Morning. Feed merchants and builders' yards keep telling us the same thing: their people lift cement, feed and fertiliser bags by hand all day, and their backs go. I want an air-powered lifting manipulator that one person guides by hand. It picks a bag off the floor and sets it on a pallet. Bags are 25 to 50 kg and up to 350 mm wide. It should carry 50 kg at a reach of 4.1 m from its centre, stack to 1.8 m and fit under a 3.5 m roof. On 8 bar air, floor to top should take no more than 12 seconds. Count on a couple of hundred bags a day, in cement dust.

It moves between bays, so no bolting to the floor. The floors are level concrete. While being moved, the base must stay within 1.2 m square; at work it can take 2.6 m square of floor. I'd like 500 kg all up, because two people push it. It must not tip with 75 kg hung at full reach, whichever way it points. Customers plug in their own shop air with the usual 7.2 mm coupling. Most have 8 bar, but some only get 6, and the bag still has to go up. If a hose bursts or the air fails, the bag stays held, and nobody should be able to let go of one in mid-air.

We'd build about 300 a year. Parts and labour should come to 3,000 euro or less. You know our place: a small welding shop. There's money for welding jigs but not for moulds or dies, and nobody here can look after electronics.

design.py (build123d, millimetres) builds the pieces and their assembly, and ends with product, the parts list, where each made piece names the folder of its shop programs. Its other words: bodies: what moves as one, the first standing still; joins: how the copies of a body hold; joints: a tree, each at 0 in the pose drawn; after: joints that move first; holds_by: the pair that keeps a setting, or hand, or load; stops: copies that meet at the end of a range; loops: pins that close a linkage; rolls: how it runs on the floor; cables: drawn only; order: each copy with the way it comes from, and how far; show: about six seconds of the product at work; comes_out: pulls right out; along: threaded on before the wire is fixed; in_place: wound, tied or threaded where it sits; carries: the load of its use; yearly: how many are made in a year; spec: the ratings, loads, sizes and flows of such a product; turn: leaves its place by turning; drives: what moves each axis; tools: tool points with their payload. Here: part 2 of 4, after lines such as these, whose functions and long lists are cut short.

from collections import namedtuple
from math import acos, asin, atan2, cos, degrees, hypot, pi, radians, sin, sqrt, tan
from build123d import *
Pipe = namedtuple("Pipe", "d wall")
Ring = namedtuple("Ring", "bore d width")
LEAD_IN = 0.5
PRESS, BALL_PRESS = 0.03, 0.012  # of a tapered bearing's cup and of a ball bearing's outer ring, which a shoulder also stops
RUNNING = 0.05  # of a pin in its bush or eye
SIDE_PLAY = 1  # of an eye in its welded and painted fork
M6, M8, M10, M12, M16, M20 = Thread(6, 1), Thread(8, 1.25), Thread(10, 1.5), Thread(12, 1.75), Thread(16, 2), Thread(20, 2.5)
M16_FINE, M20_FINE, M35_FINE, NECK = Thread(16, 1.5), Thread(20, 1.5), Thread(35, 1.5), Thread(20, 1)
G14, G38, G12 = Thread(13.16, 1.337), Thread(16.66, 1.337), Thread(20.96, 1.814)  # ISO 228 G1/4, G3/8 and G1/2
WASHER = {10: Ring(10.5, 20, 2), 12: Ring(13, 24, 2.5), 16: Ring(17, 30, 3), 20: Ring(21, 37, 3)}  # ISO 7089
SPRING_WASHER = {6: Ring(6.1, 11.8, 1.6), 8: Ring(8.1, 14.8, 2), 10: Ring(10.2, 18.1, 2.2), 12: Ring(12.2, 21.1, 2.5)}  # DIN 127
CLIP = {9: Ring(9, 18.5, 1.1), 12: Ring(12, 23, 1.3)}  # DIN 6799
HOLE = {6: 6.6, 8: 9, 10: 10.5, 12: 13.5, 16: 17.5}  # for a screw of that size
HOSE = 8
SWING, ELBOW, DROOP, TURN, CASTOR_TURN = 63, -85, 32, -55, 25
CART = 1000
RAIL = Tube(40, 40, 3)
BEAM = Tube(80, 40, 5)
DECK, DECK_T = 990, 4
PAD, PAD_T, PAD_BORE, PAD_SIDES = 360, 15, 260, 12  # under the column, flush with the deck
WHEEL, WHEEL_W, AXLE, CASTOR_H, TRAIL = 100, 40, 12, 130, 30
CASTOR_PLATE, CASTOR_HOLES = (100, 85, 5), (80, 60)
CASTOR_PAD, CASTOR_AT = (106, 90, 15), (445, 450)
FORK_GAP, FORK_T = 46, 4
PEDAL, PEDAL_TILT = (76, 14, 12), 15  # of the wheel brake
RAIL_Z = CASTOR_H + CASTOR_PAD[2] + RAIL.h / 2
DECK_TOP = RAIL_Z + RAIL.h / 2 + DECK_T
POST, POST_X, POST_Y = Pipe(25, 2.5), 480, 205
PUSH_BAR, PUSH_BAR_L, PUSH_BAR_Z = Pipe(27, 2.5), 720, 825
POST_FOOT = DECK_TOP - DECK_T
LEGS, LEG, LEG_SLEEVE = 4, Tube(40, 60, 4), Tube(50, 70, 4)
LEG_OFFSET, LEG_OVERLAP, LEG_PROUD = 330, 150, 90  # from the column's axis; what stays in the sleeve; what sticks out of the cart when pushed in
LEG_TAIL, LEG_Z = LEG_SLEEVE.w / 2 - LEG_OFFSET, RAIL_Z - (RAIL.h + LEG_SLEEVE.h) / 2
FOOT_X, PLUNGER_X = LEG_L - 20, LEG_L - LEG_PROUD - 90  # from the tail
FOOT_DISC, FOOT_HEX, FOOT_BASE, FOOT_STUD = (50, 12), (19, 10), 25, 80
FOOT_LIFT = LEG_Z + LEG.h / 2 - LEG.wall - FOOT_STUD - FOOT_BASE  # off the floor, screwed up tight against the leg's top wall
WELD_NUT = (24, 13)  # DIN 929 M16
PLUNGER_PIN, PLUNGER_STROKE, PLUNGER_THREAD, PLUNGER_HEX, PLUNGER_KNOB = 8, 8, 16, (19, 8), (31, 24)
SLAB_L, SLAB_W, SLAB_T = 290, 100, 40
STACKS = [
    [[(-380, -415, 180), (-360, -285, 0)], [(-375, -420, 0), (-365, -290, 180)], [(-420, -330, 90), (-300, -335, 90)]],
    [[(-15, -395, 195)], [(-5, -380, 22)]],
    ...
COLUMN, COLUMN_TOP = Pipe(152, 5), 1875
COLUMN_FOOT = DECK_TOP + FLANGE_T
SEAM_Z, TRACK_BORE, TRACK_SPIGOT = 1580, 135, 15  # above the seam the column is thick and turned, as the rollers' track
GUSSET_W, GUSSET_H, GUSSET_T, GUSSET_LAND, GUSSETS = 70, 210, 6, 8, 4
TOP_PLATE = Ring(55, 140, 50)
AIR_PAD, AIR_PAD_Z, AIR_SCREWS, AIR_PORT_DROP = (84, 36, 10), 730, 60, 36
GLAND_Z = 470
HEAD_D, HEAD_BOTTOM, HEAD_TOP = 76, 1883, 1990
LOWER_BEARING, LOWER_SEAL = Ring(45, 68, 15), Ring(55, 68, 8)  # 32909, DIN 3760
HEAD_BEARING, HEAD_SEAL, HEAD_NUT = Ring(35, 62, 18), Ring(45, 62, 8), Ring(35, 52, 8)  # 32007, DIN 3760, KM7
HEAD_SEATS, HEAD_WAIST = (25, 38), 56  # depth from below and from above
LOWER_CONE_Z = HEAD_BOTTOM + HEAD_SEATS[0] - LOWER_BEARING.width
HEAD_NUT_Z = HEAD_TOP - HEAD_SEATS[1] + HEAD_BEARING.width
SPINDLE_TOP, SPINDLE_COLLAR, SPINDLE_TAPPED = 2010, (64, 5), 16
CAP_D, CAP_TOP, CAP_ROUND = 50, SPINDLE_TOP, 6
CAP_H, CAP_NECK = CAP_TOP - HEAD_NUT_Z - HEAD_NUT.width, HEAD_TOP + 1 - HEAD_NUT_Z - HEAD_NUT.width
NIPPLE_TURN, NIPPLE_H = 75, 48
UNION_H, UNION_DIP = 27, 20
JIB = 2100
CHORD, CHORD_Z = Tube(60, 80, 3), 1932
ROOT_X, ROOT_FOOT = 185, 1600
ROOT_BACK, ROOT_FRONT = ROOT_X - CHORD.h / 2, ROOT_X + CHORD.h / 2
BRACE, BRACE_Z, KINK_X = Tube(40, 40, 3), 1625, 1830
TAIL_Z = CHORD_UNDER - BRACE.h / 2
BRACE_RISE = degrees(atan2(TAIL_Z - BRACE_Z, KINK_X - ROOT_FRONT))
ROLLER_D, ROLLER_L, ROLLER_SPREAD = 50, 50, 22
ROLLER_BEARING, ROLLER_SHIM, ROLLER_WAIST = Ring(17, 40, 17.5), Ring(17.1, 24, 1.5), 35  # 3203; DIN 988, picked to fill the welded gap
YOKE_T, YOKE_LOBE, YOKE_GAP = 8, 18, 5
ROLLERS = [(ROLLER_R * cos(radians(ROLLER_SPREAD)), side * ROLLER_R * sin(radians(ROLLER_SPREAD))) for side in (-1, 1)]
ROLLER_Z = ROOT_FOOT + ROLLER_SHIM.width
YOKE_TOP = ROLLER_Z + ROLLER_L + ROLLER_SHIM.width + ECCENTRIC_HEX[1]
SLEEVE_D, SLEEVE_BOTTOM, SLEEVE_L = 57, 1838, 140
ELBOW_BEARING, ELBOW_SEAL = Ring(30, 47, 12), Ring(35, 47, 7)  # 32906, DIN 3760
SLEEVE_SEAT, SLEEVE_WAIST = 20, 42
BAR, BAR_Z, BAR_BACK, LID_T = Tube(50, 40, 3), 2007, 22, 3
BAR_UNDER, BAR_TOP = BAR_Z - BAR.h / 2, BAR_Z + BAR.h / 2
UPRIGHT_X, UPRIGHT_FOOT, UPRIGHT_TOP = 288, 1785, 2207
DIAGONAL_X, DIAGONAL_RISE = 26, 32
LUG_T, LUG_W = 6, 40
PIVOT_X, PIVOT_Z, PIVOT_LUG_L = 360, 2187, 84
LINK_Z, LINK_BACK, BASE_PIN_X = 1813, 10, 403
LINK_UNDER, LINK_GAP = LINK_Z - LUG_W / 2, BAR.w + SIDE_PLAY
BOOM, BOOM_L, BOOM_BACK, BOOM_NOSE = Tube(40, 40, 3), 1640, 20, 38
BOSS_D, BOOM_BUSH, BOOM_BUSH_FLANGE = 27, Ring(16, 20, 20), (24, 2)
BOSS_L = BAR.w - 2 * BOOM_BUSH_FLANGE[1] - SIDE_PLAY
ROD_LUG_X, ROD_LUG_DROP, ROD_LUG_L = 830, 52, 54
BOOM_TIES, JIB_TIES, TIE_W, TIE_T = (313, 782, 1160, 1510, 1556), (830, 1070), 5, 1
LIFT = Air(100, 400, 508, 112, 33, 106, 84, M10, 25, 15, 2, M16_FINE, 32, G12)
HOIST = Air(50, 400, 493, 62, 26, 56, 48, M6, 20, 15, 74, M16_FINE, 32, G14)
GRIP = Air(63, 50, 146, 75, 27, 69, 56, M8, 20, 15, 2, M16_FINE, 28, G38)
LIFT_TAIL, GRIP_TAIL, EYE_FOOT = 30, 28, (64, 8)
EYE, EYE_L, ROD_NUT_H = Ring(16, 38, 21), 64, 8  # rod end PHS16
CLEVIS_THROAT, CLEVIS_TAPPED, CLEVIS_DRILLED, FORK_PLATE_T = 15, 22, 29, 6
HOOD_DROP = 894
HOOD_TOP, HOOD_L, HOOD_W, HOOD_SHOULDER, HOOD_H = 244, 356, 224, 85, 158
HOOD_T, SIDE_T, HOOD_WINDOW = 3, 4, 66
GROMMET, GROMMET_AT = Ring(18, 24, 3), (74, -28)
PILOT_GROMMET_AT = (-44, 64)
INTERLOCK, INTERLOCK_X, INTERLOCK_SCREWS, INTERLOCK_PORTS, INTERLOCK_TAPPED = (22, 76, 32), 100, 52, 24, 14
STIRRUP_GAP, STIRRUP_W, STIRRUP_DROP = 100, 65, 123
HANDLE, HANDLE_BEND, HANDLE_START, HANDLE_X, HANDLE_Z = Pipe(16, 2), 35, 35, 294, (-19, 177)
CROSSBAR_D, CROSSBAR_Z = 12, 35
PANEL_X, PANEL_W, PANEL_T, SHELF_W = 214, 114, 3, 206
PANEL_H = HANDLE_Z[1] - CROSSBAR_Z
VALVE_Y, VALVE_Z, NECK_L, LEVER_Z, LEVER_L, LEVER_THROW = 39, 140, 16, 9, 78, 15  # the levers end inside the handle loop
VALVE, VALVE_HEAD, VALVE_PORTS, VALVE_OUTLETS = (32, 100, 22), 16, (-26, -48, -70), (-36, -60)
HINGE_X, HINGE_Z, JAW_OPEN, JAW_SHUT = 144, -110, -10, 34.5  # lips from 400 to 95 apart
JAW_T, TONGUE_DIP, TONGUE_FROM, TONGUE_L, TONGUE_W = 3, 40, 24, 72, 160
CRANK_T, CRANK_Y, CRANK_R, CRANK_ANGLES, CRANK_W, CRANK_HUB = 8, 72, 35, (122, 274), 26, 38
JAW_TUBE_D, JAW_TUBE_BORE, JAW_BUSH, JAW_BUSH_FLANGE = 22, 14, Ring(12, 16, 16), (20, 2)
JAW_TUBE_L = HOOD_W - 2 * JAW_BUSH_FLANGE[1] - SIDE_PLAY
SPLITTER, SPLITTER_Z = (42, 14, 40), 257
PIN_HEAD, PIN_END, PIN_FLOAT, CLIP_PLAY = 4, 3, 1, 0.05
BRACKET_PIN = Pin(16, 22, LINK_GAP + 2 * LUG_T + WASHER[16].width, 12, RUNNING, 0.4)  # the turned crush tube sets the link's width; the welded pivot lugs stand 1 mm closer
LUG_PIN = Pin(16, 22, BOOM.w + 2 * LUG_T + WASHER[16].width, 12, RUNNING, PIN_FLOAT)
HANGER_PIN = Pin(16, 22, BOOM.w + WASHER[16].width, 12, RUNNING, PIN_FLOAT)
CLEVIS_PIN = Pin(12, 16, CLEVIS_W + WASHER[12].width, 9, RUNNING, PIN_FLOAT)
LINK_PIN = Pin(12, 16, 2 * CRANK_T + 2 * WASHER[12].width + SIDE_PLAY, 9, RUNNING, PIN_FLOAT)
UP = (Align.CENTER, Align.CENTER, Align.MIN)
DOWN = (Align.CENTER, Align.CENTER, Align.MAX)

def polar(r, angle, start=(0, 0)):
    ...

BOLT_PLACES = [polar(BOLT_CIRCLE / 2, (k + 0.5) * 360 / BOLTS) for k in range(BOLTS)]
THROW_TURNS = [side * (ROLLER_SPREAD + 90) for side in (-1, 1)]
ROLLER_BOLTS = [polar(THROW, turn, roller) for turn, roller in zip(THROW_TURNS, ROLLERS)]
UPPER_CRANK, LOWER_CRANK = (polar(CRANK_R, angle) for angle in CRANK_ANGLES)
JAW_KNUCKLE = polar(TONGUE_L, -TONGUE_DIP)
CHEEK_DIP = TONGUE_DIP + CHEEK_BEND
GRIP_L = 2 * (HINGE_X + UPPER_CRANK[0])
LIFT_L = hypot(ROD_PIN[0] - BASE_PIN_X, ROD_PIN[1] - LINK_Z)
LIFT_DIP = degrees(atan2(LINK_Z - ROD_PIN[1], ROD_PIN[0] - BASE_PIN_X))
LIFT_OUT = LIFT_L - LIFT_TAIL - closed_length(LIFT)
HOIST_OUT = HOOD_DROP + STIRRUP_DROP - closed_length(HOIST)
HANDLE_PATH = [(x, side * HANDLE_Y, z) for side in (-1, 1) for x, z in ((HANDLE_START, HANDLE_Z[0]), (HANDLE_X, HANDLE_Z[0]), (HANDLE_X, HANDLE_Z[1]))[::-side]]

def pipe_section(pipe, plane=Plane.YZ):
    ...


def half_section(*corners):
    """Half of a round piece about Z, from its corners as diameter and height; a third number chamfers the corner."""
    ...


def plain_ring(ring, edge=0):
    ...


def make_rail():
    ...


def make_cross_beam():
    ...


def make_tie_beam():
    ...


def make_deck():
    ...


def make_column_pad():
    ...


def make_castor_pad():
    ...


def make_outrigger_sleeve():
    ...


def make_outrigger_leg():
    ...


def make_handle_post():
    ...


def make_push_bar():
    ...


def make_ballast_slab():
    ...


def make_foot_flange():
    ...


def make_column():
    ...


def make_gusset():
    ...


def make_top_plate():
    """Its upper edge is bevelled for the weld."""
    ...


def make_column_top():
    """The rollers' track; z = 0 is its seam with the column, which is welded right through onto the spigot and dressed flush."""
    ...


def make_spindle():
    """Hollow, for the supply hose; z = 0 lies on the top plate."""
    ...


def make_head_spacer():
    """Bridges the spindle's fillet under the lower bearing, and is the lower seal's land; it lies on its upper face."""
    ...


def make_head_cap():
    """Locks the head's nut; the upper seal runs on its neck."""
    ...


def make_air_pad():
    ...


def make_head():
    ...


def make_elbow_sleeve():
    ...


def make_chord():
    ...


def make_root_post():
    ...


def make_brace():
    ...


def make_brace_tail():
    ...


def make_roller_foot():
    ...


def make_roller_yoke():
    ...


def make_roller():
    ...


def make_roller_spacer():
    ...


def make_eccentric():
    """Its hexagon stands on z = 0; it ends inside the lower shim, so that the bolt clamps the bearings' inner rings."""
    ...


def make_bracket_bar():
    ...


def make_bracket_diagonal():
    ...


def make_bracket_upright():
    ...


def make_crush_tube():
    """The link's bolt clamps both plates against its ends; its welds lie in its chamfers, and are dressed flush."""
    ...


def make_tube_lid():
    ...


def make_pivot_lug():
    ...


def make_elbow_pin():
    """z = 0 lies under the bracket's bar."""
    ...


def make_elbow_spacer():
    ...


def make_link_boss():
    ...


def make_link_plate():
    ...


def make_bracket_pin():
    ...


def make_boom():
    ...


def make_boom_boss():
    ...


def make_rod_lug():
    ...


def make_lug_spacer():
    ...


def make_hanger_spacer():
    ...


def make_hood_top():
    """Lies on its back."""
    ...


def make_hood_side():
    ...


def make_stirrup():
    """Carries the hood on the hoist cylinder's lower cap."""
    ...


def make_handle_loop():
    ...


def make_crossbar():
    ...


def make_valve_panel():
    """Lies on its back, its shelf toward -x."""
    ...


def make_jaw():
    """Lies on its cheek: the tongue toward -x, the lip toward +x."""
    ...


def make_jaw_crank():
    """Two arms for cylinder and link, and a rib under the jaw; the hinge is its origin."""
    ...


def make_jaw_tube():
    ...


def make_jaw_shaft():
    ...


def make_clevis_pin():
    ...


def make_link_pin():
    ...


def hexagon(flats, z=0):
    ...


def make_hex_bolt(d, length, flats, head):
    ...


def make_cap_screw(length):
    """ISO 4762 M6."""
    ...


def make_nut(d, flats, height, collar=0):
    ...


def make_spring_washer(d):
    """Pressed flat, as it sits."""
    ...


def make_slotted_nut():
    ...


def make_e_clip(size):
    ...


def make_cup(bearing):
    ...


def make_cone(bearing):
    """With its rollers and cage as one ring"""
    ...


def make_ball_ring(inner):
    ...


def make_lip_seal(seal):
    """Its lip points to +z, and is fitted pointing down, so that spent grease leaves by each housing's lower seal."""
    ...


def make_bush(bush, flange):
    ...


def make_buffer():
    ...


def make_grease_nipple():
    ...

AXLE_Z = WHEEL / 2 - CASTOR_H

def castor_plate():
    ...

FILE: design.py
def castor_legs(top, trail):
    """Two pressed legs with the axle bolt, and the pedal of the wheel brake on +y."""
    with BuildPart() as part:
        with BuildSketch(Plane.XZ.offset(FORK_GAP / 2)):
            Polygon((-24, top), (-trail - 15, AXLE_Z), (15 - trail, AXLE_Z), (24, top - 12), (24, top), align=None)
            with Locations((-trail, AXLE_Z)):
                Circle(15)
        extrude(amount=FORK_T)
        with BuildSketch(Plane.XZ.offset(FORK_GAP / 2 + FORK_T)):
            with Locations((-trail, AXLE_Z)):
                RegularPolygon(9, 6, major_radius=False)
        extrude(amount=7)
        mirror(about=Plane.XZ)
        with Locations((-trail, 0, AXLE_Z)):
            Cylinder((AXLE - RUNNING) / 2, FORK_GAP, rotation=(90, 0, 0))
        with Locations(Pos(-trail, FORK_GAP / 2 + FORK_T, AXLE_Z) * Rot(-90, 0, 0) * Rot(0, 0, PEDAL_TILT)):
            Box(*PEDAL[:2], 3, align=UP)  # it rocks on the axle and clamps the hub; drawn released and fixed to the fork
            with GridLocations(0.75 * PEDAL[0], 0, 2, 1), Locations((0, 1.5 - PEDAL[1] / 2)):
                Box(PEDAL[0] / 4, 3, PEDAL[2], align=UP)
    return part.part


def make_fixed_fork():
    with BuildPart() as part:
        extrude(castor_plate(), -CASTOR_PLATE[2])
        add(castor_legs(-CASTOR_PLATE[2], 0))
    return part.part


def make_swivel_plate():
    with BuildPart() as part:
        extrude(castor_plate(), -CASTOR_PLATE[2])
        revolve(half_section((0, -5), (64, -5), (64, -12), (20, -12), (20, -22), (32, -22), (32, -26), (0, -26)), Axis.Z)
    return part.part


def make_swivel_fork():
    with BuildPart() as part:
        revolve(half_section((20.1, -12.05), (70, -12.05, 3), (70, -21.95), (20.1, -21.95)), Axis.Z)
        add(castor_legs(-20, TRAIL))
    return part.part


def make_wheel_centre():
    rim, hub = WHEEL_W / 2, (FORK_GAP - SIDE_PLAY) / 2
    side = [(AXLE, hub), (32, hub), (36, 8), (68, 8), (72, rim), (WHEEL - 20, rim)]
    with BuildPart() as part:
        revolve(half_section(*[(d, -z) for d, z in side], *side[::-1]), Axis.Z)
    return part.part


def make_tyre():
    with BuildPart() as part:
        extrude(pipe_section(Pipe(WHEEL, 10), Plane.XY), WHEEL_W / 2, both=True)
        fillet(part.edges().filter_by(GeomType.CIRCLE).sort_by(SortBy.RADIUS)[-2:], 6)
    return part.part


def make_plain_wheel():
    with BuildPart() as part:
        add([make_wheel_centre(), make_tyre()])
    return part.part


# ---------------------------------------------------------------- bought: the outriggers' feet and plungers

def make_levelling_foot():
    """Stands on z = 0; its disc swivels on a ball, and is drawn as one with the stud"""
    d, t = FOOT_DISC
    with BuildPart() as part:
        revolve(half_section((0, 0), (d, 0, 1), (d, t / 3), (d / 2, t), (M16.d, t), (M16.d, FOOT_BASE + FOOT_STUD, 1), (0, FOOT_BASE + FOOT_STUD)), Axis.Z)
        extrude(hexagon(FOOT_HEX[0], FOOT_BASE), -FOOT_HEX[1])
    return part.part


def make_plunger_body():
    """Seats on z = 0 with its thread toward -z."""
    with BuildPart() as part:
        extrude(hexagon(PLUNGER_HEX[0]), PLUNGER_HEX[1])
        Cylinder(M16_FINE.d / 2, PLUNGER_THREAD, align=DOWN)
        Hole((PLUNGER_PIN + RUNNING) / 2)
    return part.part


def make_plunger_pin():
    """With its knob, which rests on the body."""
    (d, h), seat, tip = PLUNGER_KNOB, PLUNGER_HEX[1], -PLUNGER_THREAD - PLUNGER_STROKE
    with BuildPart() as part:
        revolve(half_section((0, tip), (PLUNGER_PIN, tip, LEAD_IN), (PLUNGER_PIN, seat), (d / 2, seat), (d / 2, seat + h / 2), (d, seat + 2 * h / 3), (d, seat + h, 2), (0, seat + h)), Axis.Z)
    return part.part


# ---------------------------------------------------------------- bought: air cylinders along z, their ports toward +x

PORT_DEPTH, TIE_SEAT = 10, 8


def end_cap(air, inner, outer):
    """The barrel meets the face at z = inner."""
    with BuildPart() as part:
        with BuildSketch():
            RectangleRounded(air.side, air.side, (air.side - air.ties) / 2)
            with GridLocations(air.ties, air.ties, 2, 2):
                Circle(air.tie.d / 2, mode=Mode.SUBTRACT)
        extrude(amount=air.cap)
        with Locations((0, 0, inner)):
            Cylinder(air.rod / 2 + 4, 1.5 * air.cap, mode=Mode.SUBTRACT)  # cushion chamber
        with Locations(Plane.YZ.offset(air.side / 2).shift_origin((air.side / 2, 0, air.cap / 2))):
            CounterBoreHole(3, air.port.d / 2, PORT_DEPTH, air.side / 2)
        chamfer(part.faces().filter_by(Plane.XY).sort_by_distance((0, 0, outer))[0].outer_wire().edges(), 1)
    return part.part


def make_rear_cap(air, tail=0, width=0):
    """With a tail: the eye that it is pinned by."""
    with BuildPart() as part:
        add(end_cap(air, air.cap, 0))
        if tail:
            with BuildSketch():
                Rectangle(width, EYE_FOOT[0], rotation=90)
            extrude(amount=-EYE_FOOT[1])
            chamfer(part.faces().sort_by(Axis.Z)[0].edges().filter_by(Axis.Y), EYE_FOOT[1] - 2)
            with BuildSketch(Plane.XZ):
                with Locations((0, -tail)):
                    Rectangle(34, tail, align=(Align.CENTER, Align.MIN))
                    Circle(17)
                    Circle(BRACKET_PIN.d / 2, mode=Mode.SUBTRACT)
            extrude(amount=width / 2, both=True)
    return part.part


def make_front_cap(air):
    with BuildPart() as part:
        add(end_cap(air, 0, air.cap))
        revolve(half_section((0, air.cap), (1.7 * air.rod, air.cap), (1.7 * air.rod, air.cap + air.nose, 3), (0, air.cap + air.nose)), Axis.Z)
        Hole((air.rod + RUNNING) / 2)
    return part.part


def make_barrel(air):
    return plain_ring(Ring(air.bore, air.tube, air.body - 2 * air.cap))


def make_tie_rod(air):
    with BuildPart() as part:
        Cylinder(air.tie.d / 2, air.body - 2 * air.cap + 2 * TIE_SEAT, align=UP)
    return part.part


def make_piston_rod(air):
    """With its piston and cushion spears; the piston's back is at z = 0."""
    piston, shoulder = air.body - 2 * air.cap - air.stroke, air.body - air.cap + air.nose + air.reach
    skirt, spear = air.bore - 2 * RUNNING, air.rod + 7
    with BuildPart() as part:
        revolve(half_section((0, -16), (spear, -16, 2), (spear, 0), (skirt, 0, 1), (skirt, piston, 1), (spear, piston), (spear, piston + 16, 2), (air.rod, piston + 16), (air.rod, shoulder, 1),
                             (air.thread.d, shoulder), (air.thread.d, shoulder + air.threaded, 1), (0, shoulder + air.threaded)), Axis.Z)
    return part.part


def make_rod_eye():
    """The pin lies along y through the origin, the socket toward -z; ball and eye are drawn as one"""
    socket = 1.35 * M16_FINE.d
    with BuildPart() as part:
        revolve(half_section((0, -EYE_L), (socket, -EYE_L, 1), (socket, -EYE.d / 2 - 4), (EYE.width - 2, 4 - EYE.d / 2), (0, 4 - EYE.d / 2)), Axis.Z)
        with BuildSketch(Plane.XZ):
            Circle(EYE.d / 2)
            Circle(EYE.bore / 2, mode=Mode.SUBTRACT)
        extrude(amount=EYE.width / 2, both=True)
        with Locations((0, 0, -EYE_L)):
            Cylinder(M16_FINE.d / 2, 1.6 * M16_FINE.d, align=UP, mode=Mode.SUBTRACT)
    return part.part


# ---------------------------------------------------------------- bought: valves and fittings; a fitting seats on z = 0 with its thread toward -z

STUD, ELBOW_H, ELBOW_L, SOCKET_D, SOCKET_DEPTH, BURST_L, GUARD_L = 7, 14, 22, 14, 12, 34, 16
STRAIGHT_L, STREET_TEE, CHECK_PILOT_H, CHECK_TURN, ORIFICE, LIFT_ORIFICE, BLEED = 20, (19, 30, 16), 29, -30, 2, 2.5, 1
FEED_ORIFICE, GRIP_ORIFICE = 1.8, 1.3  # in both lever valves' inlets; in the grip valve's exhausts
STRAIGHT_FLATS = {G14: 17, G12: 24}


def fitting_stud(thread, flats, height):
    with BuildPart() as part:
        extrude(hexagon(flats), height)
        Cylinder(thread.d / 2, STUD, align=DOWN)
    return part.part


def make_elbow_fitting(tee=False, thread=G14, bore=4):
    """Push-in sockets toward +x, and toward -x on a tee."""
    with BuildPart() as part:
        add(fitting_stud(thread, round(thread.d) + 4, 5))
        Cylinder(SOCKET_D / 2 - 1, ELBOW_H + 5, align=UP)
        with Locations(Plane.YZ.offset(ELBOW_L).shift_origin((ELBOW_L, 0, ELBOW_H))):
            Cylinder(SOCKET_D / 2, ELBOW_L + SOCKET_D / 2, align=DOWN)
            CounterBoreHole(2.5, HOSE / 2, SOCKET_DEPTH, ELBOW_L)
        with Locations((0, 0, ELBOW_H)):
            Cylinder(bore / 2, ELBOW_H + STUD, align=DOWN, mode=Mode.SUBTRACT)
        if tee:
            split(bisect_by=Plane.YZ, keep=Keep.TOP)
            mirror(about=Plane.YZ)
    return part.part


def make_branch_elbow():
    """Two push-in sockets side by side, toward +x."""
    with BuildPart() as part:
        add(fitting_stud(G14, 17, 5))
        Cylinder(SOCKET_D / 2 - 1, ELBOW_H, align=UP)
        mouth = Plane.YZ.offset(ELBOW_L).shift_origin((ELBOW_L, 0, ELBOW_H))
        with BuildSketch(mouth):
            SlotCenterToCenter(SOCKET_D, SOCKET_D)
        extrude(amount=-ELBOW_L - SOCKET_D / 2)
        with Locations(mouth), GridLocations(SOCKET_D, 0, 2, 1):
            CounterBoreHole(2.5, HOSE / 2, SOCKET_DEPTH, ELBOW_L)
        with Locations((0, 0, ELBOW_H)):
            Cylinder(2, SOCKET_D, rotation=(90, 0, 0), mode=Mode.SUBTRACT)
            Cylinder(1.9, ELBOW_H + STUD, align=DOWN, mode=Mode.SUBTRACT)
    return part.part


def make_check_valve():
    """Pilot-operated: the line's socket below, turned from +x, the pilot's above it, and on top the release, sunk for its key."""
    with BuildPart() as part:
        add(fitting_stud(G38, 22, 5))
        revolve(half_section((0, 0), (18, 0), (18, CHECK_PILOT_H + 8, 0.5), (0, CHECK_PILOT_H + 8)), Axis.Z)
        with Locations(*[Rot(0, 0, turn) * Pos(ELBOW_L, 0, z) * Rot(0, 90, 0) for turn, z in ((CHECK_TURN, ELBOW_H), (0, CHECK_PILOT_H))]):
            Cylinder(SOCKET_D / 2, ELBOW_L, align=DOWN)
            CounterBoreHole(2.5, HOSE / 2, SOCKET_DEPTH, ELBOW_L)
        with Locations((0, 0, ELBOW_H)):
            Cylinder(2, ELBOW_H + STUD, align=DOWN, mode=Mode.SUBTRACT)
        extrude(hexagon(5, CHECK_PILOT_H + 8), -3, mode=Mode.SUBTRACT)  # for the key
    return part.part


def make_street_tee():
    """A tapped port on top, and another toward +x."""
    side, length, branch = STREET_TEE
    with BuildPart() as part:
        Box(side, side, length, align=UP)
        Cylinder(G14.d / 2, STUD, align=DOWN)
        with Locations(Pos(branch, 0, length / 2 - 2) * Rot(0, 90, 0)):
            Cylinder(side / 2 - 0.5, branch, align=DOWN)
            CounterBoreHole(2.5, G14.d / 2, PORT_DEPTH, branch)
        with Locations((0, 0, length)):
            CounterBoreHole(3, G14.d / 2, PORT_DEPTH)
    return part.part


def make_silencer(thread, bore=6):
    with BuildPart() as part:
        add(fitting_stud(thread, thread.d + 3, 4))
        Cone(thread.d / 2, thread.d / 2 - 1.5, 8, align=UP)
        Cylinder(bore / 2, STUD, align=DOWN, mode=Mode.SUBTRACT)
    return part.part


def make_port_plug():
    return fitting_stud(G14, 17, 4)


def make_straight_fitting(thread, length, bore=5):
    """Also the body of a valve that screws into a port."""
    with BuildPart() as part:
        add(fitting_stud(thread, STRAIGHT_FLATS[thread], 6))
        Cylinder(SOCKET_D / 2, length, align=UP)
        with Locations((0, 0, length)):
            CounterBoreHole(bore / 2, HOSE / 2, SOCKET_DEPTH)
    return part.part


def make_hoist_guard():
    """Hose-burst valve between the hoist's port and its tee."""
    with BuildPart() as part:
        add(fitting_stud(G14, 19, GUARD_L))
        with Locations((0, 0, GUARD_L)):
            CounterBoreHole(2.5, G14.d / 2, PORT_DEPTH)
    return part.part


def make_splitter():
    with BuildPart() as part:
        with BuildSketch():
            SlotOverall(*SPLITTER[:2])
        extrude(amount=SPLITTER[2] / 2, both=True)
        with Locations((0, 0, SPLITTER[2] / 2), *[(x, 0, SOCKET_DEPTH - SPLITTER[2] / 2) for x in (-SOCKET_D, 0, SOCKET_D)]):
            Hole(HOSE / 2, SOCKET_DEPTH)
        Box(2 * SOCKET_D + 4, 5, SPLITTER[2] - 2 * SOCKET_DEPTH, mode=Mode.SUBTRACT)
    return part.part


def valve_port(at, y, side):
    """Where a fitting seats on a valve; its x points away from the panel."""
    return at * Pos(side * VALVE[0] / 2, y, -VALVE[2] / 2) * Rot(0, 90 * side, 0) * Rot(0, 0, 90 - 90 * side)


def make_valve():
    """The panel lies on z = 0; inlet and exhausts are on +x, the outlets on -x."""
    with BuildPart() as part:
        with Locations((0, VALVE_HEAD, 0)):
            Box(*VALVE, align=(Align.CENTER, Align.MAX, Align.MAX))
        chamfer(part.edges().filter_by(Axis.Y), 1)
        Cylinder(NECK.d / 2, NECK_L, align=UP)
        with Locations(*[valve_port(Location(), y, side) for side, ports in ((1, VALVE_PORTS), (-1, VALVE_OUTLETS)) for y in ports]):
            Hole(G14.d / 2, PORT_DEPTH)
        with BuildSketch(Plane.YZ):
            with Locations((0, LEVER_Z)):
                Circle(5 + RUNNING)
                mouth = 2.5 / cos(radians(LEVER_THROW))
                Polygon((-mouth, 0), (mouth, 0), *[(side * (mouth + NECK_L * tan(radians(LEVER_THROW))), NECK_L) for side in (1, -1)], align=None)
        extrude(amount=4 + RUNNING, both=True, mode=Mode.SUBTRACT)
    return part.part


def make_valve_lever():
    with BuildPart() as part:
        revolve(half_section((0, 0), (5, 0), (5, 18), (8, 22), (11, LEVER_L, 2), (0, LEVER_L)), Axis.Z)
        Cylinder(5, 8, rotation=(0, 90, 0))
    return part.part


# On the interlock valve: inlet, exhaust and outlet underneath, the pilot at its end, and its two fixing holes
INTERLOCK_SEATS = [Pos(0, y, -INTERLOCK[2]) * Rot(180, 0, 0) for y in (INTERLOCK_PORTS, 0, -INTERLOCK_PORTS)] + [Pos(0, INTERLOCK[1] / 2, -INTERLOCK[2] / 2) * Rot(-90, 0, 0)]
INTERLOCK_HOLES = list(GridLocations(0, INTERLOCK_SCREWS, 1, 2))


def make_interlock_valve():
    """Hangs under z = 0; the screw that sets its spring is at -y."""
    with BuildPart() as part:
        Box(*INTERLOCK, align=DOWN)
        chamfer(part.edges().filter_by(Axis.Y), 1)
        with Locations(Pos(0, -INTERLOCK[1] / 2, -INTERLOCK[2] / 2) * Rot(90, 0, 0)):
            Cylinder(7, 12, align=UP)
        with Locations(*INTERLOCK_SEATS):
            Hole(G14.d / 2, PORT_DEPTH)
        with Locations(*INTERLOCK_HOLES):
            Hole(M6.d / 2, INTERLOCK_TAPPED)
    return part.part


def make_union_stem():
    with BuildPart() as part:
        add(fitting_stud(M20_FINE, 22, 4))
        revolve(half_section((0, -22), (SOCKET_D, -22), (SOCKET_D, -12), (M20_FINE.d, -12), (M20_FINE.d, 0), (8, 0), (8, 14), (10, 14), (10, 18), (0, 18)), Axis.Z)
        with Locations(Pos(0, 0, -22) * Rot(180, 0, 0)):
            CounterBoreHole(2.5, HOSE / 2, SOCKET_DEPTH)
    return part.part


def make_union_elbow():
    with BuildPart() as part:
        revolve(half_section((8.1, 4.05), (SOCKET_D + 1, 4.05), (SOCKET_D + 1, UNION_H + 8, 2), (0, UNION_H + 8), (0, UNION_H), (5, UNION_H), (5, 18.05), (10.1, 18.05), (10.1, 13.95), (8.1, 13.95)), Axis.Z)
        with Locations(Pos(0, 0, UNION_H) * Rot(0, 90 + UNION_DIP, 0) * Pos(0, 0, ELBOW_L)):
            Cylinder(SOCKET_D / 2 - 1, ELBOW_L - 4, align=DOWN)
            CounterBoreHole(2, HOSE / 2, SOCKET_DEPTH, ELBOW_L)
    return part.part


AIR_BODY, AIR_EAR, AIR_AXIS, ANGLE_H, ANGLE_L = 44, 4, 26, 20, 94


def make_air_unit():
    """Filter-regulator with gauge; its bracket lies on z = 0, its knob points to +y."""
    with BuildPart() as part:
        with BuildSketch():
            RectangleRounded(AIR_PAD[0] - 6, AIR_PAD[1] - 6, 4)
            Rectangle(AIR_BODY, AIR_PORT_DROP, align=(Align.CENTER, Align.MAX))
            with GridLocations(AIR_SCREWS, 0, 2, 1):
                Circle(HOLE[6] / 2, mode=Mode.SUBTRACT)
        extrude(amount=AIR_EAR)
        with Locations((0, -AIR_PORT_DROP, AIR_AXIS)):
            Box(AIR_BODY, AIR_BODY, AIR_BODY)
            Cylinder(6, 32, align=UP)
            with Locations((0, 0, 32)):
                Cylinder(21, 16, align=UP)  # gauge
            with Locations(Rot(-90, 0, 0)):
                add(revolve(half_section((0, -112), (8, -112), (8, -100), (38, -100, 8), (38, -20), (28, 20), (28, 44), (34, 44), (34, 76, 2), (0, 76)), Axis.Z, mode=Mode.PRIVATE))  # bowl and knob
            with Locations(*[Rot(0, 90 * side, 0) * Pos(0, 0, AIR_BODY / 2) for side in (-1, 1)]):
                CounterBoreHole(3, G14.d / 2, PORT_DEPTH, AIR_BODY / 2)
    return part.part


def angle_valve(*outline):
    """An elbow that carries a round valve of that outline toward +x."""
    with BuildPart() as part:
        add(fitting_stud(G14, 17, ANGLE_H + 8))
        with Locations(Pos(0, 0, ANGLE_H) * Rot(0, 90, 0)):
            add(revolve(half_section((0, 0), (15, 0), (15, 26), *outline, (0, ANGLE_L)), Axis.Z, mode=Mode.PRIVATE))
            Cylinder(3.6, ANGLE_L, align=UP, mode=Mode.SUBTRACT)
        with Locations((0, 0, ANGLE_H)):
            Cylinder(3, ANGLE_H + STUD, align=DOWN, mode=Mode.SUBTRACT)
    return part.part

def make_inlet_valve():
    """Non-return valve and coupling plug."""
    return angle_valve((19, 26, 1), (19, 66, 1), (17, 66), (17, 74), (12, 74), (12, 82), (9.5, 84), (12, 87), (10, ANGLE_L))


def make_dump_valve():
    """Ends in a push-in socket; its sliding sleeve is drawn as one with it"""
    with BuildPart() as part:
        add(angle_valve((26, 26, 2), (26, 58, 2), (17, 58), (17, 74), (SOCKET_D, 74), (SOCKET_D, ANGLE_L)))
        with Locations(Pos(ANGLE_L, 0, ANGLE_H) * Rot(0, 90, 0)):
            Hole(HOSE / 2, SOCKET_DEPTH)
    return part.part


def make_gland():
    with BuildPart() as part:
        extrude(hexagon(19), 3.5)
        extrude(hexagon(19, 5.5), 13.5)
        revolve(half_section((0, -8), (M16_FINE.d, -8), (M16_FINE.d, 0), (15.2, 3.5), (15.2, 19), (20, 19), (15.2, 25), (0, 25)), Axis.Z)
        Hole(HOSE / 2)
    return part.part


def make_grommet():
    brim = GROMMET.d + 6
    with BuildPart() as part:
        revolve(half_section((GROMMET.bore, -3), (GROMMET.d - 1, -3), (GROMMET.d + 2, 0), (GROMMET.d, 0), (GROMMET.d, GROMMET.width), (brim, GROMMET.width), (brim, GROMMET.width + 2, 1), (GROMMET.bore, GROMMET.width + 2, 1)), Axis.Z)
    return part.part


def make_tube_plug(pipe):
    """Its head stands on the tube's end, at z = 0."""
    ribs, depth = pipe.d - 2 * pipe.wall + PRESS, 0.5 * pipe.d  # its ribs are 0.8 larger, and drawn as the tube folds them
    with BuildPart() as part:
        revolve(half_section((0, 2), (pipe.d, 2, 1), (pipe.d, 0), (ribs, 0), (ribs, -depth, 0.5), (ribs - 4, -depth), (ribs - 4, 0), (0, 0)), Axis.Z)
    return part.part


def make_cable_tie(w, h, r, bundle):
    """Drawn round a section across X, with the bundle's width and height on top."""
    with BuildPart() as part:
        with BuildSketch(Plane.YZ) as loop:
            RectangleRounded(w, h, r)
            foot = polar(r, 60, (w / 2 - r, h / 2 - r))
            Polygon((-foot[0], foot[1]), foot, (bundle[0] / 2, h / 2 + bundle[1]), (-bundle[0] / 2, h / 2 + bundle[1]), align=None)
            inside = loop.face()
            offset(amount=TIE_T)
            add(inside, mode=Mode.SUBTRACT)
        extrude(amount=TIE_W / 2, both=True)
    return part.part


# ---------------------------------------------------------------- frames of the links

WORLD = Location()
FLIP = Rot(180, 0, 0)
NEAR, FAR = Rot(90, 0, 0), Rot(-90, 0, 0)  # z of a piece toward -y, toward +y
ALONG, UPWARD = Rot(0, 90, 0), Rot(0, -90, 0)  # z of a piece along x; x of a piece along z
AT_JIB = Rot(0, 0, SWING)
AT_ELBOW = AT_JIB * Pos(JIB, 0, 0)
AT_BRACKET = AT_ELBOW * Rot(0, 0, ELBOW)
AT_BOOM = AT_BRACKET * Pos(PIVOT_X, 0, PIVOT_Z) * Rot(0, DROOP, 0)
AT_BASE_PIN = AT_BRACKET * Pos(BASE_PIN_X, 0, LINK_Z) * Rot(0, LIFT_DIP, 0)
AT_LIFT = AT_BASE_PIN * Pos(LIFT_TAIL, 0, 0) * ALONG * Rot(0, 0, 180)
AT_ROD_PIN = AT_BOOM * Pos(ROD_LUG_X, 0, -ROD_LUG_DROP)
AT_TIP = AT_BOOM * Pos(BOOM_L, 0, 0)
AT_HANGER = AT_TIP * Rot(0, -DROOP, 0)
AT_HOOD = AT_HANGER * Pos(0, 0, -HOOD_DROP) * Rot(0, 0, TURN)
AT_HOIST = AT_HOOD * Pos(0, 0, -STIRRUP_DROP) * Rot(0, 0, 180)
AT_JAWS = [AT_HOOD * Rot(0, 0, turn) * Pos(HINGE_X, 0, HINGE_Z) for turn in (0, 180)]
AT_CLEVISES = [AT_HOOD * Pos(side * GRIP_L / 2, -CRANK_Y, HINGE_Z + UPPER_CRANK[1]) for side in (1, -1)]
AT_GRIP = AT_CLEVISES[1] * Pos(GRIP_TAIL, 0, 0) * ALONG
AT_LINK_PINS = [AT_HOOD * Pos(x, CRANK_Y - (CRANK_T + SIDE_PLAY) / 2, HINGE_Z + z) for x, z in ((HINGE_X + UPPER_CRANK[0], UPPER_CRANK[1]), (-HINGE_X - LOWER_CRANK[0], LOWER_CRANK[1]))]
AT_VALVES = [AT_HOOD * Pos(PANEL_X, side * VALVE_Y, VALVE_Z) * ALONG * Rot(0, 0, 90) for side in (1, -1)]
AT_GRIP_LEVER = AT_VALVES[1] * Pos(0, 0, LEVER_Z) * Rot(LEVER_THROW, 0, 0)
AT_INTERLOCK = AT_HOOD * Pos(INTERLOCK_X, 0, -HOOD_T)
AT_LINK_BOLT = AT_BRACKET * Pos(UPRIGHT_X, 0, LINK_Z)
AT_AIR_PAD = Pos(0, COLUMN.d / 2, AIR_PAD_Z) * Rot(0, 0, 180) * NEAR
AT_AIR = AT_AIR_PAD * Pos(0, 0, AIR_PAD[2])
AT_UNION = AT_JIB * Pos(0, 0, SPINDLE_TOP)
AT_ROLLERS = [AT_JIB * Pos(x, y, ROLLER_Z) for x, y in ROLLERS]
AT_FIXED = [Pos(-CASTOR_AT[0], side * CASTOR_AT[1], CASTOR_H) for side in (-1, 1)]
AT_SWIVEL = [Pos(CASTOR_AT[0], side * CASTOR_AT[1], CASTOR_H) for side in (-1, 1)]
AT_WHEELS = [at * Pos(0, 0, AXLE_Z) * NEAR for at in AT_FIXED] + [at * Rot(0, 0, CASTOR_TURN) * Pos(-TRAIL, 0, AXLE_Z) * NEAR for at in AT_SWIVEL]
AT_LEGS = [Rot(0, 0, k * 360 / LEGS) * Pos(LEG_TAIL, -LEG_OFFSET, LEG_Z) for k in range(LEGS)]
AT_FEET = [at * Pos(FOOT_X, 0, FOOT_LIFT - LEG_Z) for at in AT_LEGS]
AT_PLUNGERS = [at * Pos(PLUNGER_X, LEG_SLEEVE.w / 2 + WELD_NUT[1], 0) * FAR for at in AT_LEGS]
CASTOR_BOLTS = [at * hole * Pos(0, 0, -CASTOR_PLATE[2]) * FLIP for at in AT_FIXED + AT_SWIVEL for hole in GridLocations(*CASTOR_HOLES, 2, 2)]
SLABS = [(stack, layer, slab) for stack, layers in enumerate(STACKS) for layer, row in enumerate(layers) for slab in row]
HEAD_BEARINGS = [AT_JIB * Pos(0, 0, HEAD_BOTTOM + HEAD_SEATS[0]) * FLIP, AT_JIB * Pos(0, 0, HEAD_TOP - HEAD_SEATS[1])]
ELBOW_BEARINGS = [AT_ELBOW * Pos(0, 0, SLEEVE_BOTTOM + SLEEVE_SEAT) * FLIP, AT_ELBOW * Pos(0, 0, SLEEVE_BOTTOM + SLEEVE_L - SLEEVE_SEAT)]
ROLLER_BEARINGS = [at * Pos(0, 0, z) for at in AT_ROLLERS for z in (0, ROLLER_L - ROLLER_BEARING.width)]
CAP_SCREWS = [AT_AIR * Pos(side * AIR_SCREWS / 2, 0, AIR_EAR) for side in (-1, 1)] + [
    AT_HOIST * hole * Pos(0, 0, -SIDE_T) * FLIP for hole in GridLocations(HOIST.ties, HOIST.ties, 2, 2)] + [AT_INTERLOCK * hole * Pos(0, 0, HOOD_T) for hole in INTERLOCK_HOLES]
FORK_BOLTS = [AT_GRIP * hole * Pos(0, 0, -FORK_PLATE_T) * FLIP for hole in GridLocations(GRIP.ties, GRIP.ties, 2, 2)]
LINK_SEATS = [AT_LINK_BOLT * turn * Pos(0, 0, LINK_GAP / 2 + LUG_T) for turn in (NEAR, FAR)]
BUFFERS = [AT_BRACKET * Pos(UPRIGHT_X, 0, CHORD_Z) * turn * Pos(0, 0, BAR.w / 2) for turn in (NEAR, FAR)]
NIPPLES = [AT_JIB * Rot(0, 0, NIPPLE_TURN) * Pos(HEAD_D / 2, 0, HEAD_BOTTOM + NIPPLE_H) * ALONG, AT_ELBOW * Pos(SLEEVE_D / 2, 0, SLEEVE_BOTTOM + SLEEVE_L / 2) * ALONG]


def port(at, air, front):
    """Where a fitting seats on a cylinder; its x points toward the rear cap."""
    return at * Pos(air.side / 2, 0, air.body - air.cap / 2 if front else air.cap / 2) * ALONG


def pinned(at, pin):
    """The place of a pin that lies across at, its head toward -y."""
    return at * Pos(0, (WASHER[pin.d].width - pin.grip) / 2, 0) * NEAR


AT_PILOT_TEE = AT_INTERLOCK * INTERLOCK_SEATS[3] * Rot(0, 0, 160)
AT_BLEED = AT_PILOT_TEE * Pos(STREET_TEE[2], 0, STREET_TEE[1] / 2 - 2) * ALONG
AT_STRAIGHT = AT_INTERLOCK * INTERLOCK_SEATS[2]
FEEDS = [valve_port(at, VALVE_PORTS[1], 1) * Rot(0, 0, turn) for at, turn in zip(AT_VALVES, (50, 35))]
# Elbows: both grip outlets, the interlock's inlet and its pilot
ELBOWS = [
    *[valve_port(AT_VALVES[1], y, -1) for y in VALVE_OUTLETS],
    AT_INTERLOCK * INTERLOCK_SEATS[0] * Rot(0, 0, 118), AT_PILOT_TEE * Pos(0, 0, STREET_TEE[1]),
]
AT_BRANCH = valve_port(AT_VALVES[0], VALVE_OUTLETS[1], -1)
AT_CHECK, AT_GRIP_TEE = (port(AT_GRIP, GRIP, front) * Rot(0, 0, 180) for front in (False, True))
AT_INLET, AT_DUMP = (AT_AIR * Pos(side * AIR_BODY / 2, -AIR_PORT_DROP, AIR_AXIS) * Rot(0, 90 * side, 0) * Rot(0, 0, -90) for side in (-1, 1))
AT_GLAND = Pos(0, COLUMN.d / 2, GLAND_Z) * FAR
AT_GUARD, AT_BURST = port(AT_HOIST, HOIST, True), port(AT_LIFT, LIFT, False)
AT_TEE = AT_GUARD * Pos(0, 0, GUARD_L)
AT_SPLITTER = AT_HOOD * Pos(0, (HOIST.tube + SPLITTER[1]) / 2, SPLITTER_Z)
SILENCERS = [valve_port(AT_VALVES[0], VALVE_PORTS[0], 1), AT_INTERLOCK * INTERLOCK_SEATS[1]]
GRIP_THROTTLES = [valve_port(AT_VALVES[1], y, 1) for y in VALVE_PORTS[::2]]
THROTTLES = [valve_port(AT_VALVES[0], VALVE_PORTS[2], 1), port(AT_HOIST, HOIST, False)]

# Each headed pin: its name, size and place
PINS = [
    ("Bracket pin-1", BRACKET_PIN, pinned(AT_BASE_PIN, BRACKET_PIN)),
    ("Bracket pin-2", BRACKET_PIN, pinned(AT_BOOM, BRACKET_PIN)),
    ("Lug pin-1", LUG_PIN, pinned(AT_ROD_PIN, LUG_PIN)),
    ("Hanger pin-1", HANGER_PIN, pinned(AT_TIP, HANGER_PIN)),
    ("Clevis pin-1", CLEVIS_PIN, pinned(AT_CLEVISES[0] * Rot(0, 0, 180), CLEVIS_PIN)),  # heads inward, so that they draw out inside the hood
    ("Clevis pin-2", CLEVIS_PIN, pinned(AT_CLEVISES[1] * Rot(0, 0, 180), CLEVIS_PIN)),
    ("Link pin-1", LINK_PIN, AT_LINK_PINS[0] * NEAR),
    ("Link pin-2", LINK_PIN, AT_LINK_PINS[1] * NEAR),
]
LARGE_PINS, SMALL_PINS = ([(size, at) for _, size, at in PINS if size.clip == clip] for clip in (12, 9))


def clip_place(pin, at):
    return at * Pos(0, 0, -pin.grip - pin.end_play - CLIP[pin.clip].width - CLIP_PLAY / 2)


if __name__ == "__main__":
    rail, cross_beam, tie_beam, castor_pad, handle_post, slab = make_rail(), make_cross_beam(), make_tie_beam(), make_castor_pad(), make_handle_post(), make_ballast_slab()
    gusset, roller, eccentric, lid, pivot_lug, link_plate = make_gusset(), make_roller(), make_eccentric(), make_tube_lid(), make_pivot_lug(), make_link_plate()
    bracket_pin, rod_lug, lug_spacer, hanger_spacer, hood_side = make_bracket_pin(), make_rod_lug(), make_lug_spacer(), make_hanger_spacer(), make_hood_side()
    jaw, crank, jaw_tube, jaw_shaft, clevis_pin, link_pin = make_jaw(), make_jaw_crank(), make_jaw_tube(), make_jaw_shaft(), make_clevis_pin(), make_link_pin()
    washer, clip = {d: plain_ring(ring) for d, ring in WASHER.items()}, {size: make_e_clip(size) for size in CLIP}
    spring_washer = {d: make_spring_washer(d) for d in SPRING_WASHER}
    castor_bolt, foot_bolt, cap_screw, fine_nut = make_hex_bolt(M10.d, 20, 16, 6.4), make_hex_bolt(M12.d, 30, 18, 7.5), make_cap_screw(16), make_nut(M16_FINE.d, 24, ROD_NUT_H)
    elbow_fitting, silencer, valve, lever = make_elbow_fitting(), make_silencer(G14), make_valve(), make_valve_lever()
    boom_tie, jib_tie = (make_cable_tie(tube.w, tube.h, 2 * tube.wall, (2 * HOSE, HOSE + 0.5)) for tube in (BOOM, CHORD))
    leg_sleeve, leg, weld_nut = make_outrigger_sleeve(), make_outrigger_leg(), make_nut(M16.d, *WELD_NUT)
    assembly = Compound(children=[
        *[Rot(0, 0, 90 * k) * Pos(0, (RAIL.w - CART) / 2, RAIL_Z) * rail for k in range(4)],  # Rail
        *[Pos(side * (PAD + BEAM.w) / 2, RAIL.w - CART / 2, RAIL_Z) * Rot(0, 0, 90) * cross_beam for side in (-1, 1)],  # Cross beam
        *[Pos(-PAD / 2, side * (PAD + BEAM.w) / 2, RAIL_Z) * tie_beam for side in (-1, 1)],  # Tie beam
        Pos(0, 0, DECK_TOP - PAD_T) * make_column_pad(),  # Column pad-1
        Pos(0, 0, DECK_TOP - DECK_T) * make_deck(),  # Deck-1
        *[at * castor_pad for at in AT_FIXED + AT_SWIVEL],  # Castor pad
        *[Pos(POST_X, side * POST_Y, POST_FOOT) * Rot(0, 0, -90) * UPWARD * handle_post for side in (-1, 1)],  # Handle post
        Pos(POST_X, 0, PUSH_BAR_Z) * Rot(0, 0, 90) * make_push_bar(),  # Push bar-1
        *[Pos(POST_X, 0, PUSH_BAR_Z) * turn * Pos(0, 0, PUSH_BAR_L / 2) * make_tube_plug(PUSH_BAR) for turn in (NEAR, FAR)],  # Push bar plug
        *[at * make_fixed_fork() for at in AT_FIXED],  # Fixed castor fork
        *[at * make_plain_wheel() for at in AT_WHEELS[:2]],  # Fixed castor wheel
        *[at * make_swivel_plate() for at in AT_SWIVEL],  # Swivel castor plate
        *[at * Rot(0, 0, CASTOR_TURN) * make_swivel_fork() for at in AT_SWIVEL],  # Swivel castor fork
        *[at * make_wheel_centre() for at in AT_WHEELS[2:]],  # Swivel castor wheel
        *[at * make_tyre() for at in AT_WHEELS[2:]],  # Swivel castor tyre
        *[at * spring_washer[10] for at in CASTOR_BOLTS],  # Castor washer
        *[at * Pos(0, 0, SPRING_WASHER[10].width) * castor_bolt for at in CASTOR_BOLTS],  # Castor bolt
        *[at * leg_sleeve for at in AT_LEGS],  # Outrigger sleeve
        *[at * leg for at in AT_LEGS],  # Outrigger leg
        *[at * Pos(FOOT_X, 0, -LEG.h / 2) * FLIP * weld_nut for at in AT_LEGS],  # Outrigger nut
        *[at * make_levelling_foot() for at in AT_FEET],  # Levelling foot
        *[at * FLIP * weld_nut for at in AT_PLUNGERS],  # Plunger nut
        *[at * make_plunger_body() for at in AT_PLUNGERS],  # Plunger body
        *[at * make_plunger_pin() for at in AT_PLUNGERS],  # Plunger pin
        *[Pos(x, y, DECK_TOP + layer * SLAB_T) * Rot(0, 0, turn) * slab for _, layer, (x, y, turn) in SLABS],  # Ballast slab

        Pos(0, 0, DECK_TOP) * make_foot_flange(),  # Foot flange-1
        Pos(0, 0, COLUMN_FOOT) * make_column(),  # Column-1
        *[Rot(0, 0, (k + 0.5) * 360 / GUSSETS) * Pos(COLUMN.d / 2, GUSSET_T / 2, COLUMN_FOOT) * NEAR * gusset for k in range(GUSSETS)],  # Gusset
        Pos(0, 0, SEAM_Z) * make_column_top(),  # Column top-1
        Pos(0, 0, COLUMN_TOP - TOP_PLATE.width) * make_top_plate(),  # Top plate-1
        Pos(0, 0, COLUMN_TOP) * make_spindle(),  # Spindle-1
        Pos(0, 0, LOWER_CONE_Z) * FLIP * make_head_spacer(),  # Head spacer-1
        *[Pos(x, y, COLUMN_FOOT) * spring_washer[12] for x, y in BOLT_PLACES],  # Foot washer
        *[Pos(x, y, COLUMN_FOOT + SPRING_WASHER[12].width) * foot_bolt for x, y in BOLT_PLACES],  # Foot bolt
        AT_AIR_PAD * make_air_pad(),  # Air pad-1
        AT_AIR * make_air_unit(),  # Filter regulator-1
        AT_INLET * make_inlet_valve(),  # Inlet valve-1
        AT_DUMP * make_dump_valve(),  # Dump valve-1
        AT_GLAND * make_gland(),  # Hose gland-1
        HEAD_BEARINGS[0] * make_cup(LOWER_BEARING),  # Lower bearing cup-1
        HEAD_BEARINGS[0] * make_cone(LOWER_BEARING),  # Lower bearing cone-1
        HEAD_BEARINGS[1] * make_cup(HEAD_BEARING),  # Head bearing cup-1
        HEAD_BEARINGS[1] * make_cone(HEAD_BEARING),  # Head bearing cone-1
        Pos(0, 0, HEAD_BOTTOM + LOWER_SEAL.width) * FLIP * make_lip_seal(LOWER_SEAL),  # Lower seal-1
        Pos(0, 0, HEAD_TOP) * FLIP * make_lip_seal(HEAD_SEAL),  # Head seal-1
        Pos(0, 0, HEAD_NUT_Z) * make_slotted_nut(),  # Head nut-1
        Pos(0, 0, CAP_TOP - CAP_H) * make_head_cap(),  # Head cap-1
        AT_UNION * make_union_stem(),  # Union stem-1
        AT_UNION * make_union_elbow(),  # Union elbow-1

        AT_JIB * Pos(0, 0, HEAD_BOTTOM) * Rot(0, 0, NIPPLE_TURN) * make_head(),  # Head-1
        AT_JIB * Pos(0, 0, CHORD_Z) * make_chord(),  # Chord-1
        AT_JIB * Pos(ROOT_X, 0, ROOT_FOOT) * UPWARD * make_root_post(),  # Root post-1
        AT_JIB * Pos(ROOT_FRONT, 0, BRACE_Z) * Rot(0, -BRACE_RISE, 0) * make_brace(),  # Brace-1
        AT_JIB * Pos(KINK_X, 0, TAIL_Z) * make_brace_tail(),  # Brace tail-1
        AT_ELBOW * Pos(0, 0, SLEEVE_BOTTOM) * make_elbow_sleeve(),  # Elbow sleeve-1
        AT_JIB * Pos(0, 0, ROOT_FOOT - YOKE_T) * make_roller_foot(),  # Roller foot-1
        AT_JIB * Pos(0, 0, YOKE_TOP) * make_roller_yoke(),  # Roller yoke-1
        *[at * roller for at in AT_ROLLERS],  # Roller
        *[at * make_ball_ring(True) for at in ROLLER_BEARINGS],  # Roller inner ring
        *[at * make_ball_ring(False) for at in ROLLER_BEARINGS],  # Roller outer ring
        *[at * Pos(0, 0, z) * plain_ring(ROLLER_SHIM) for at in AT_ROLLERS for z in (-ROLLER_SHIM.width, ROLLER_L)],  # Roller shim
        *[at * Pos(0, 0, ROLLER_BEARING.width) * make_roller_spacer() for at in AT_ROLLERS],  # Roller spacer
        *[at * Pos(0, 0, ROLLER_L + ROLLER_SHIM.width) * Rot(0, 0, turn) * eccentric for at, turn in zip(AT_ROLLERS, THROW_TURNS)],  # Eccentric
        *[AT_JIB * Pos(x, y, YOKE_TOP + YOKE_T) * make_hex_bolt(M10.d, 90, 16, 6.4) for x, y in ROLLER_BOLTS],  # Roller bolt
        *[AT_JIB * Pos(x, y, ROOT_FOOT - YOKE_T) * FLIP * washer[10] for x, y in ROLLER_BOLTS],  # Roller washer
        *[AT_JIB * Pos(x, y, ROOT_FOOT - YOKE_T - WASHER[10].width) * FLIP * make_nut(M10.d, 16, 8.4, 3) for x, y in ROLLER_BOLTS],  # Roller nut
        *[at * make_grease_nipple() for at in NIPPLES],  # Grease nipple
        *[AT_JIB * Pos(x, 0, CHORD_Z) * jib_tie for x in JIB_TIES],  # Jib tie

        *[at * make_cup(ELBOW_BEARING) for at in ELBOW_BEARINGS],  # Elbow bearing cup
        *[at * make_cone(ELBOW_BEARING) for at in ELBOW_BEARINGS],  # Elbow bearing cone
        *[AT_ELBOW * Pos(0, 0, SLEEVE_BOTTOM + z) * FLIP * make_lip_seal(ELBOW_SEAL) for z in (ELBOW_SEAL.width, SLEEVE_L)],  # Elbow seal
        AT_BRACKET * Pos(0, 0, BAR_UNDER) * make_elbow_pin(),  # Elbow pin-1
        AT_BRACKET * Pos(-BAR_BACK, 0, BAR_Z) * make_bracket_bar(),  # Bracket bar-1
        AT_BRACKET * Pos(DIAGONAL_X, 0, BAR_TOP) * Rot(0, -DIAGONAL_RISE, 0) * make_bracket_diagonal(),  # Bracket diagonal-1
        AT_BRACKET * Pos(UPRIGHT_X, 0, UPRIGHT_FOOT) * UPWARD * make_bracket_upright(),  # Bracket upright-1
        AT_LINK_BOLT * Pos(0, LINK_GAP / 2, 0) * NEAR * make_crush_tube(),  # Crush tube-1
        *[at * make_buffer() for at in BUFFERS],  # Elbow buffer
        *[AT_BRACKET * at * lid for at in (Pos(-BAR_BACK, 0, BAR_Z) * UPWARD, Pos(UPRIGHT_X, 0, UPRIGHT_TOP))],  # Tube lid
        *[AT_BRACKET * Pos(PIVOT_X, side * BAR.w / 2, PIVOT_Z) * turn * pivot_lug for side, turn in ((-1, NEAR), (1, FAR))],  # Pivot lug
        AT_BRACKET * Pos(0, 0, LINK_UNDER + LUG_W) * make_elbow_spacer(),  # Elbow spacer-1
        AT_BRACKET * Pos(0, 0, LINK_UNDER) * make_link_boss(),  # Link boss-1
        *[AT_BRACKET * Pos(BASE_PIN_X, side * LINK_GAP / 2, LINK_Z) * turn * link_plate for side, turn in ((-1, NEAR), (1, FAR))],  # Link plate
        AT_BRACKET * Pos(0, 0, LINK_UNDER) * FLIP * washer[20],  # Elbow washer-1
        AT_BRACKET * Pos(0, 0, LINK_UNDER - WASHER[20].width) * FLIP * make_nut(M20.d, 30, 18, 6),  # Elbow nut-1
        *[at * washer[12] for at in LINK_SEATS],  # Link washer
        LINK_SEATS[0] * Pos(0, 0, WASHER[12].width) * make_hex_bolt(M12.d, 90, 18, 7.5),  # Link bolt-1
        LINK_SEATS[1] * Pos(0, 0, WASHER[12].width) * make_nut(M12.d, 18, 10.8, 3.6),  # Link nut-1

        AT_BOOM * make_boom(),  # Boom-1
        AT_BOOM * Pos(0, BOSS_L / 2, 0) * NEAR * make_boom_boss(),  # Boom boss-1
        *[AT_BOOM * turn * Pos(0, 0, BOSS_L / 2) * make_bush(BOOM_BUSH, BOOM_BUSH_FLANGE) for turn in (NEAR, FAR)],  # Boom bush
        *[AT_ROD_PIN * ALONG * turn * Pos(0, 0, BOOM.w / 2) * rod_lug for turn in (NEAR, FAR)],  # Rod lug
        *[AT_ROD_PIN * turn * Pos(0, 0, (EYE.width + SIDE_PLAY) / 2) * lug_spacer for turn in (NEAR, FAR)],  # Lug spacer
        *[AT_TIP * turn * Pos(0, 0, (EYE.width + SIDE_PLAY) / 2) * hanger_spacer for turn in (NEAR, FAR)],  # Hanger spacer
        *[AT_BOOM * Pos(x, 0, 0) * boom_tie for x in BOOM_TIES],  # Boom tie
        AT_LIFT * make_rear_cap(LIFT, LIFT_TAIL, BAR.w),  # Lift rear cap-1
        AT_LIFT * Pos(0, 0, LIFT.cap) * make_barrel(LIFT),  # Lift barrel-1
        AT_LIFT * Pos(0, 0, LIFT.body - LIFT.cap) * make_front_cap(LIFT),  # Lift front cap-1
        *[AT_LIFT * at * Pos(0, 0, LIFT.cap - TIE_SEAT) * make_tie_rod(LIFT) for at in GridLocations(LIFT.ties, LIFT.ties, 2, 2)],  # Lift tie rod
        AT_LIFT * Pos(0, 0, LIFT.cap + LIFT_OUT) * make_piston_rod(LIFT),  # Lift piston rod-1
        AT_LIFT * Pos(0, 0, LIFT_L - LIFT_TAIL - EYE_L) * FLIP * fine_nut,  # Lift rod nut-1
        AT_LIFT * Pos(0, 0, LIFT_L - LIFT_TAIL) * make_rod_eye(),  # Lift rod eye-1
        AT_BURST * make_straight_fitting(LIFT.port, BURST_L),  # Burst valve-1
        port(AT_LIFT, LIFT, True) * make_silencer(LIFT.port, LIFT_ORIFICE),  # Lift breather-1

        AT_HANGER * make_rod_eye(),  # Hoist rod eye-1
        AT_HANGER * Pos(0, 0, -EYE_L) * FLIP * fine_nut,  # Rod nut-1
        AT_HOIST * Pos(0, 0, HOIST.cap + HOIST_OUT) * make_piston_rod(HOIST),  # Hoist piston rod-1
        AT_HOIST * make_rear_cap(HOIST),  # Hoist rear cap-1
        AT_HOIST * Pos(0, 0, HOIST.cap) * make_barrel(HOIST),  # Hoist barrel-1

        AT_HOIST * Pos(0, 0, HOIST.body - HOIST.cap) * make_front_cap(HOIST),  # Hoist front cap-1
        *[AT_HOIST * at * Pos(0, 0, HOIST.cap - TIE_SEAT) * make_tie_rod(HOIST) for at in GridLocations(HOIST.ties, HOIST.ties, 2, 2)],  # Hoist tie rod
        AT_GUARD * make_hoist_guard(),  # Hoist guard-1
        AT_TEE * make_elbow_fitting(tee=True),  # Tee-1
        AT_SPLITTER * make_splitter(),  # Splitter-1
        AT_HOOD * Pos(0, 0, SPLITTER_Z) * Rot(0, 0, 90) * ALONG * make_cable_tie(HOIST.tube, HOIST.tube, 6.4, SPLITTER[:2]),  # Hoist tie-1

        AT_HOOD * FLIP * make_hood_top(),  # Hood top-1
        *[AT_HOOD * Rot(0, 0, turn) * Pos(0, -HOOD_W / 2, 0) * NEAR * hood_side for turn in (0, 180)],  # Hood side
        AT_HOOD * Pos(0, 0, -STIRRUP_DROP - SIDE_T) * make_stirrup(),  # Stirrup-1
        *[AT_HOOD * Pos(*at, -HOOD_T) * make_grommet() for at in (GROMMET_AT, PILOT_GROMMET_AT)],  # Grommet
        AT_HOOD * make_handle_loop(),  # Handle loop-1
        *[AT_HOOD * Pos(end) * UPWARD * make_tube_plug(HANDLE) for end in (HANDLE_PATH[0], HANDLE_PATH[-1])],  # Handle plug
        AT_HOOD * Pos(HANDLE_X, 0, CROSSBAR_Z) * Rot(0, 0, 90) * make_crossbar(),  # Crossbar-1
        AT_HOOD * Pos(PANEL_X, 0, CROSSBAR_Z + PANEL_H / 2) * ALONG * Rot(0, 0, 180) * make_valve_panel(),  # Valve panel-1
        AT_VALVES[0] * valve,  # Lift valve-1
        AT_VALVES[0] * Pos(0, 0, LEVER_Z) * lever,  # Lift lever-1
        AT_VALVES[1] * valve,  # Grip valve-1
        AT_GRIP_LEVER * lever,  # Grip lever-1
        *[at * Pos(0, 0, PANEL_T) * make_nut(NECK.d, 24, 6) for at in AT_VALVES],  # Valve nut
        *[at * make_elbow_fitting(bore=FEED_ORIFICE) for at in FEEDS],  # Throttle elbow
        *[at * elbow_fitting for at in ELBOWS],  # Elbow fitting
        *[at * silencer for at in SILENCERS],  # Silencer
        *[at * make_silencer(G14, ORIFICE) for at in THROTTLES],  # Throttle
        *[at * make_silencer(G14, GRIP_ORIFICE) for at in GRIP_THROTTLES],  # Exhaust throttle
        AT_BRANCH * make_branch_elbow(),  # Branch elbow-1
        AT_INTERLOCK * make_interlock_valve(),  # Interlock valve-1
        AT_STRAIGHT * make_straight_fitting(G14, STRAIGHT_L),  # Straight fitting-1
        AT_PILOT_TEE * make_street_tee(),  # Pilot tee-1
        AT_BLEED * make_straight_fitting(G14, BURST_L, BLEED),  # Bleed valve-1
        valve_port(AT_VALVES[0], VALVE_OUTLETS[0], -1) * make_port_plug(),  # Port plug-1

        *[at * Pos(JAW_KNUCKLE[0], 0, JAW_KNUCKLE[1]) * Rot(0, CHEEK_DIP, 0) * FLIP * Pos(0, 0, -JAW_T) * jaw for at in AT_JAWS],  # Jaw
        *[at * Pos(0, side * CRANK_Y + CRANK_T / 2, 0) * NEAR * crank for at in AT_JAWS for side in (-1, 1)],  # Jaw crank
        *[at * Pos(0, JAW_TUBE_L / 2, 0) * NEAR * jaw_tube for at in AT_JAWS],  # Jaw tube
        *[at * turn * Pos(0, 0, JAW_TUBE_L / 2) * make_bush(JAW_BUSH, JAW_BUSH_FLANGE) for at in AT_JAWS for turn in (NEAR, FAR)],  # Jaw bush
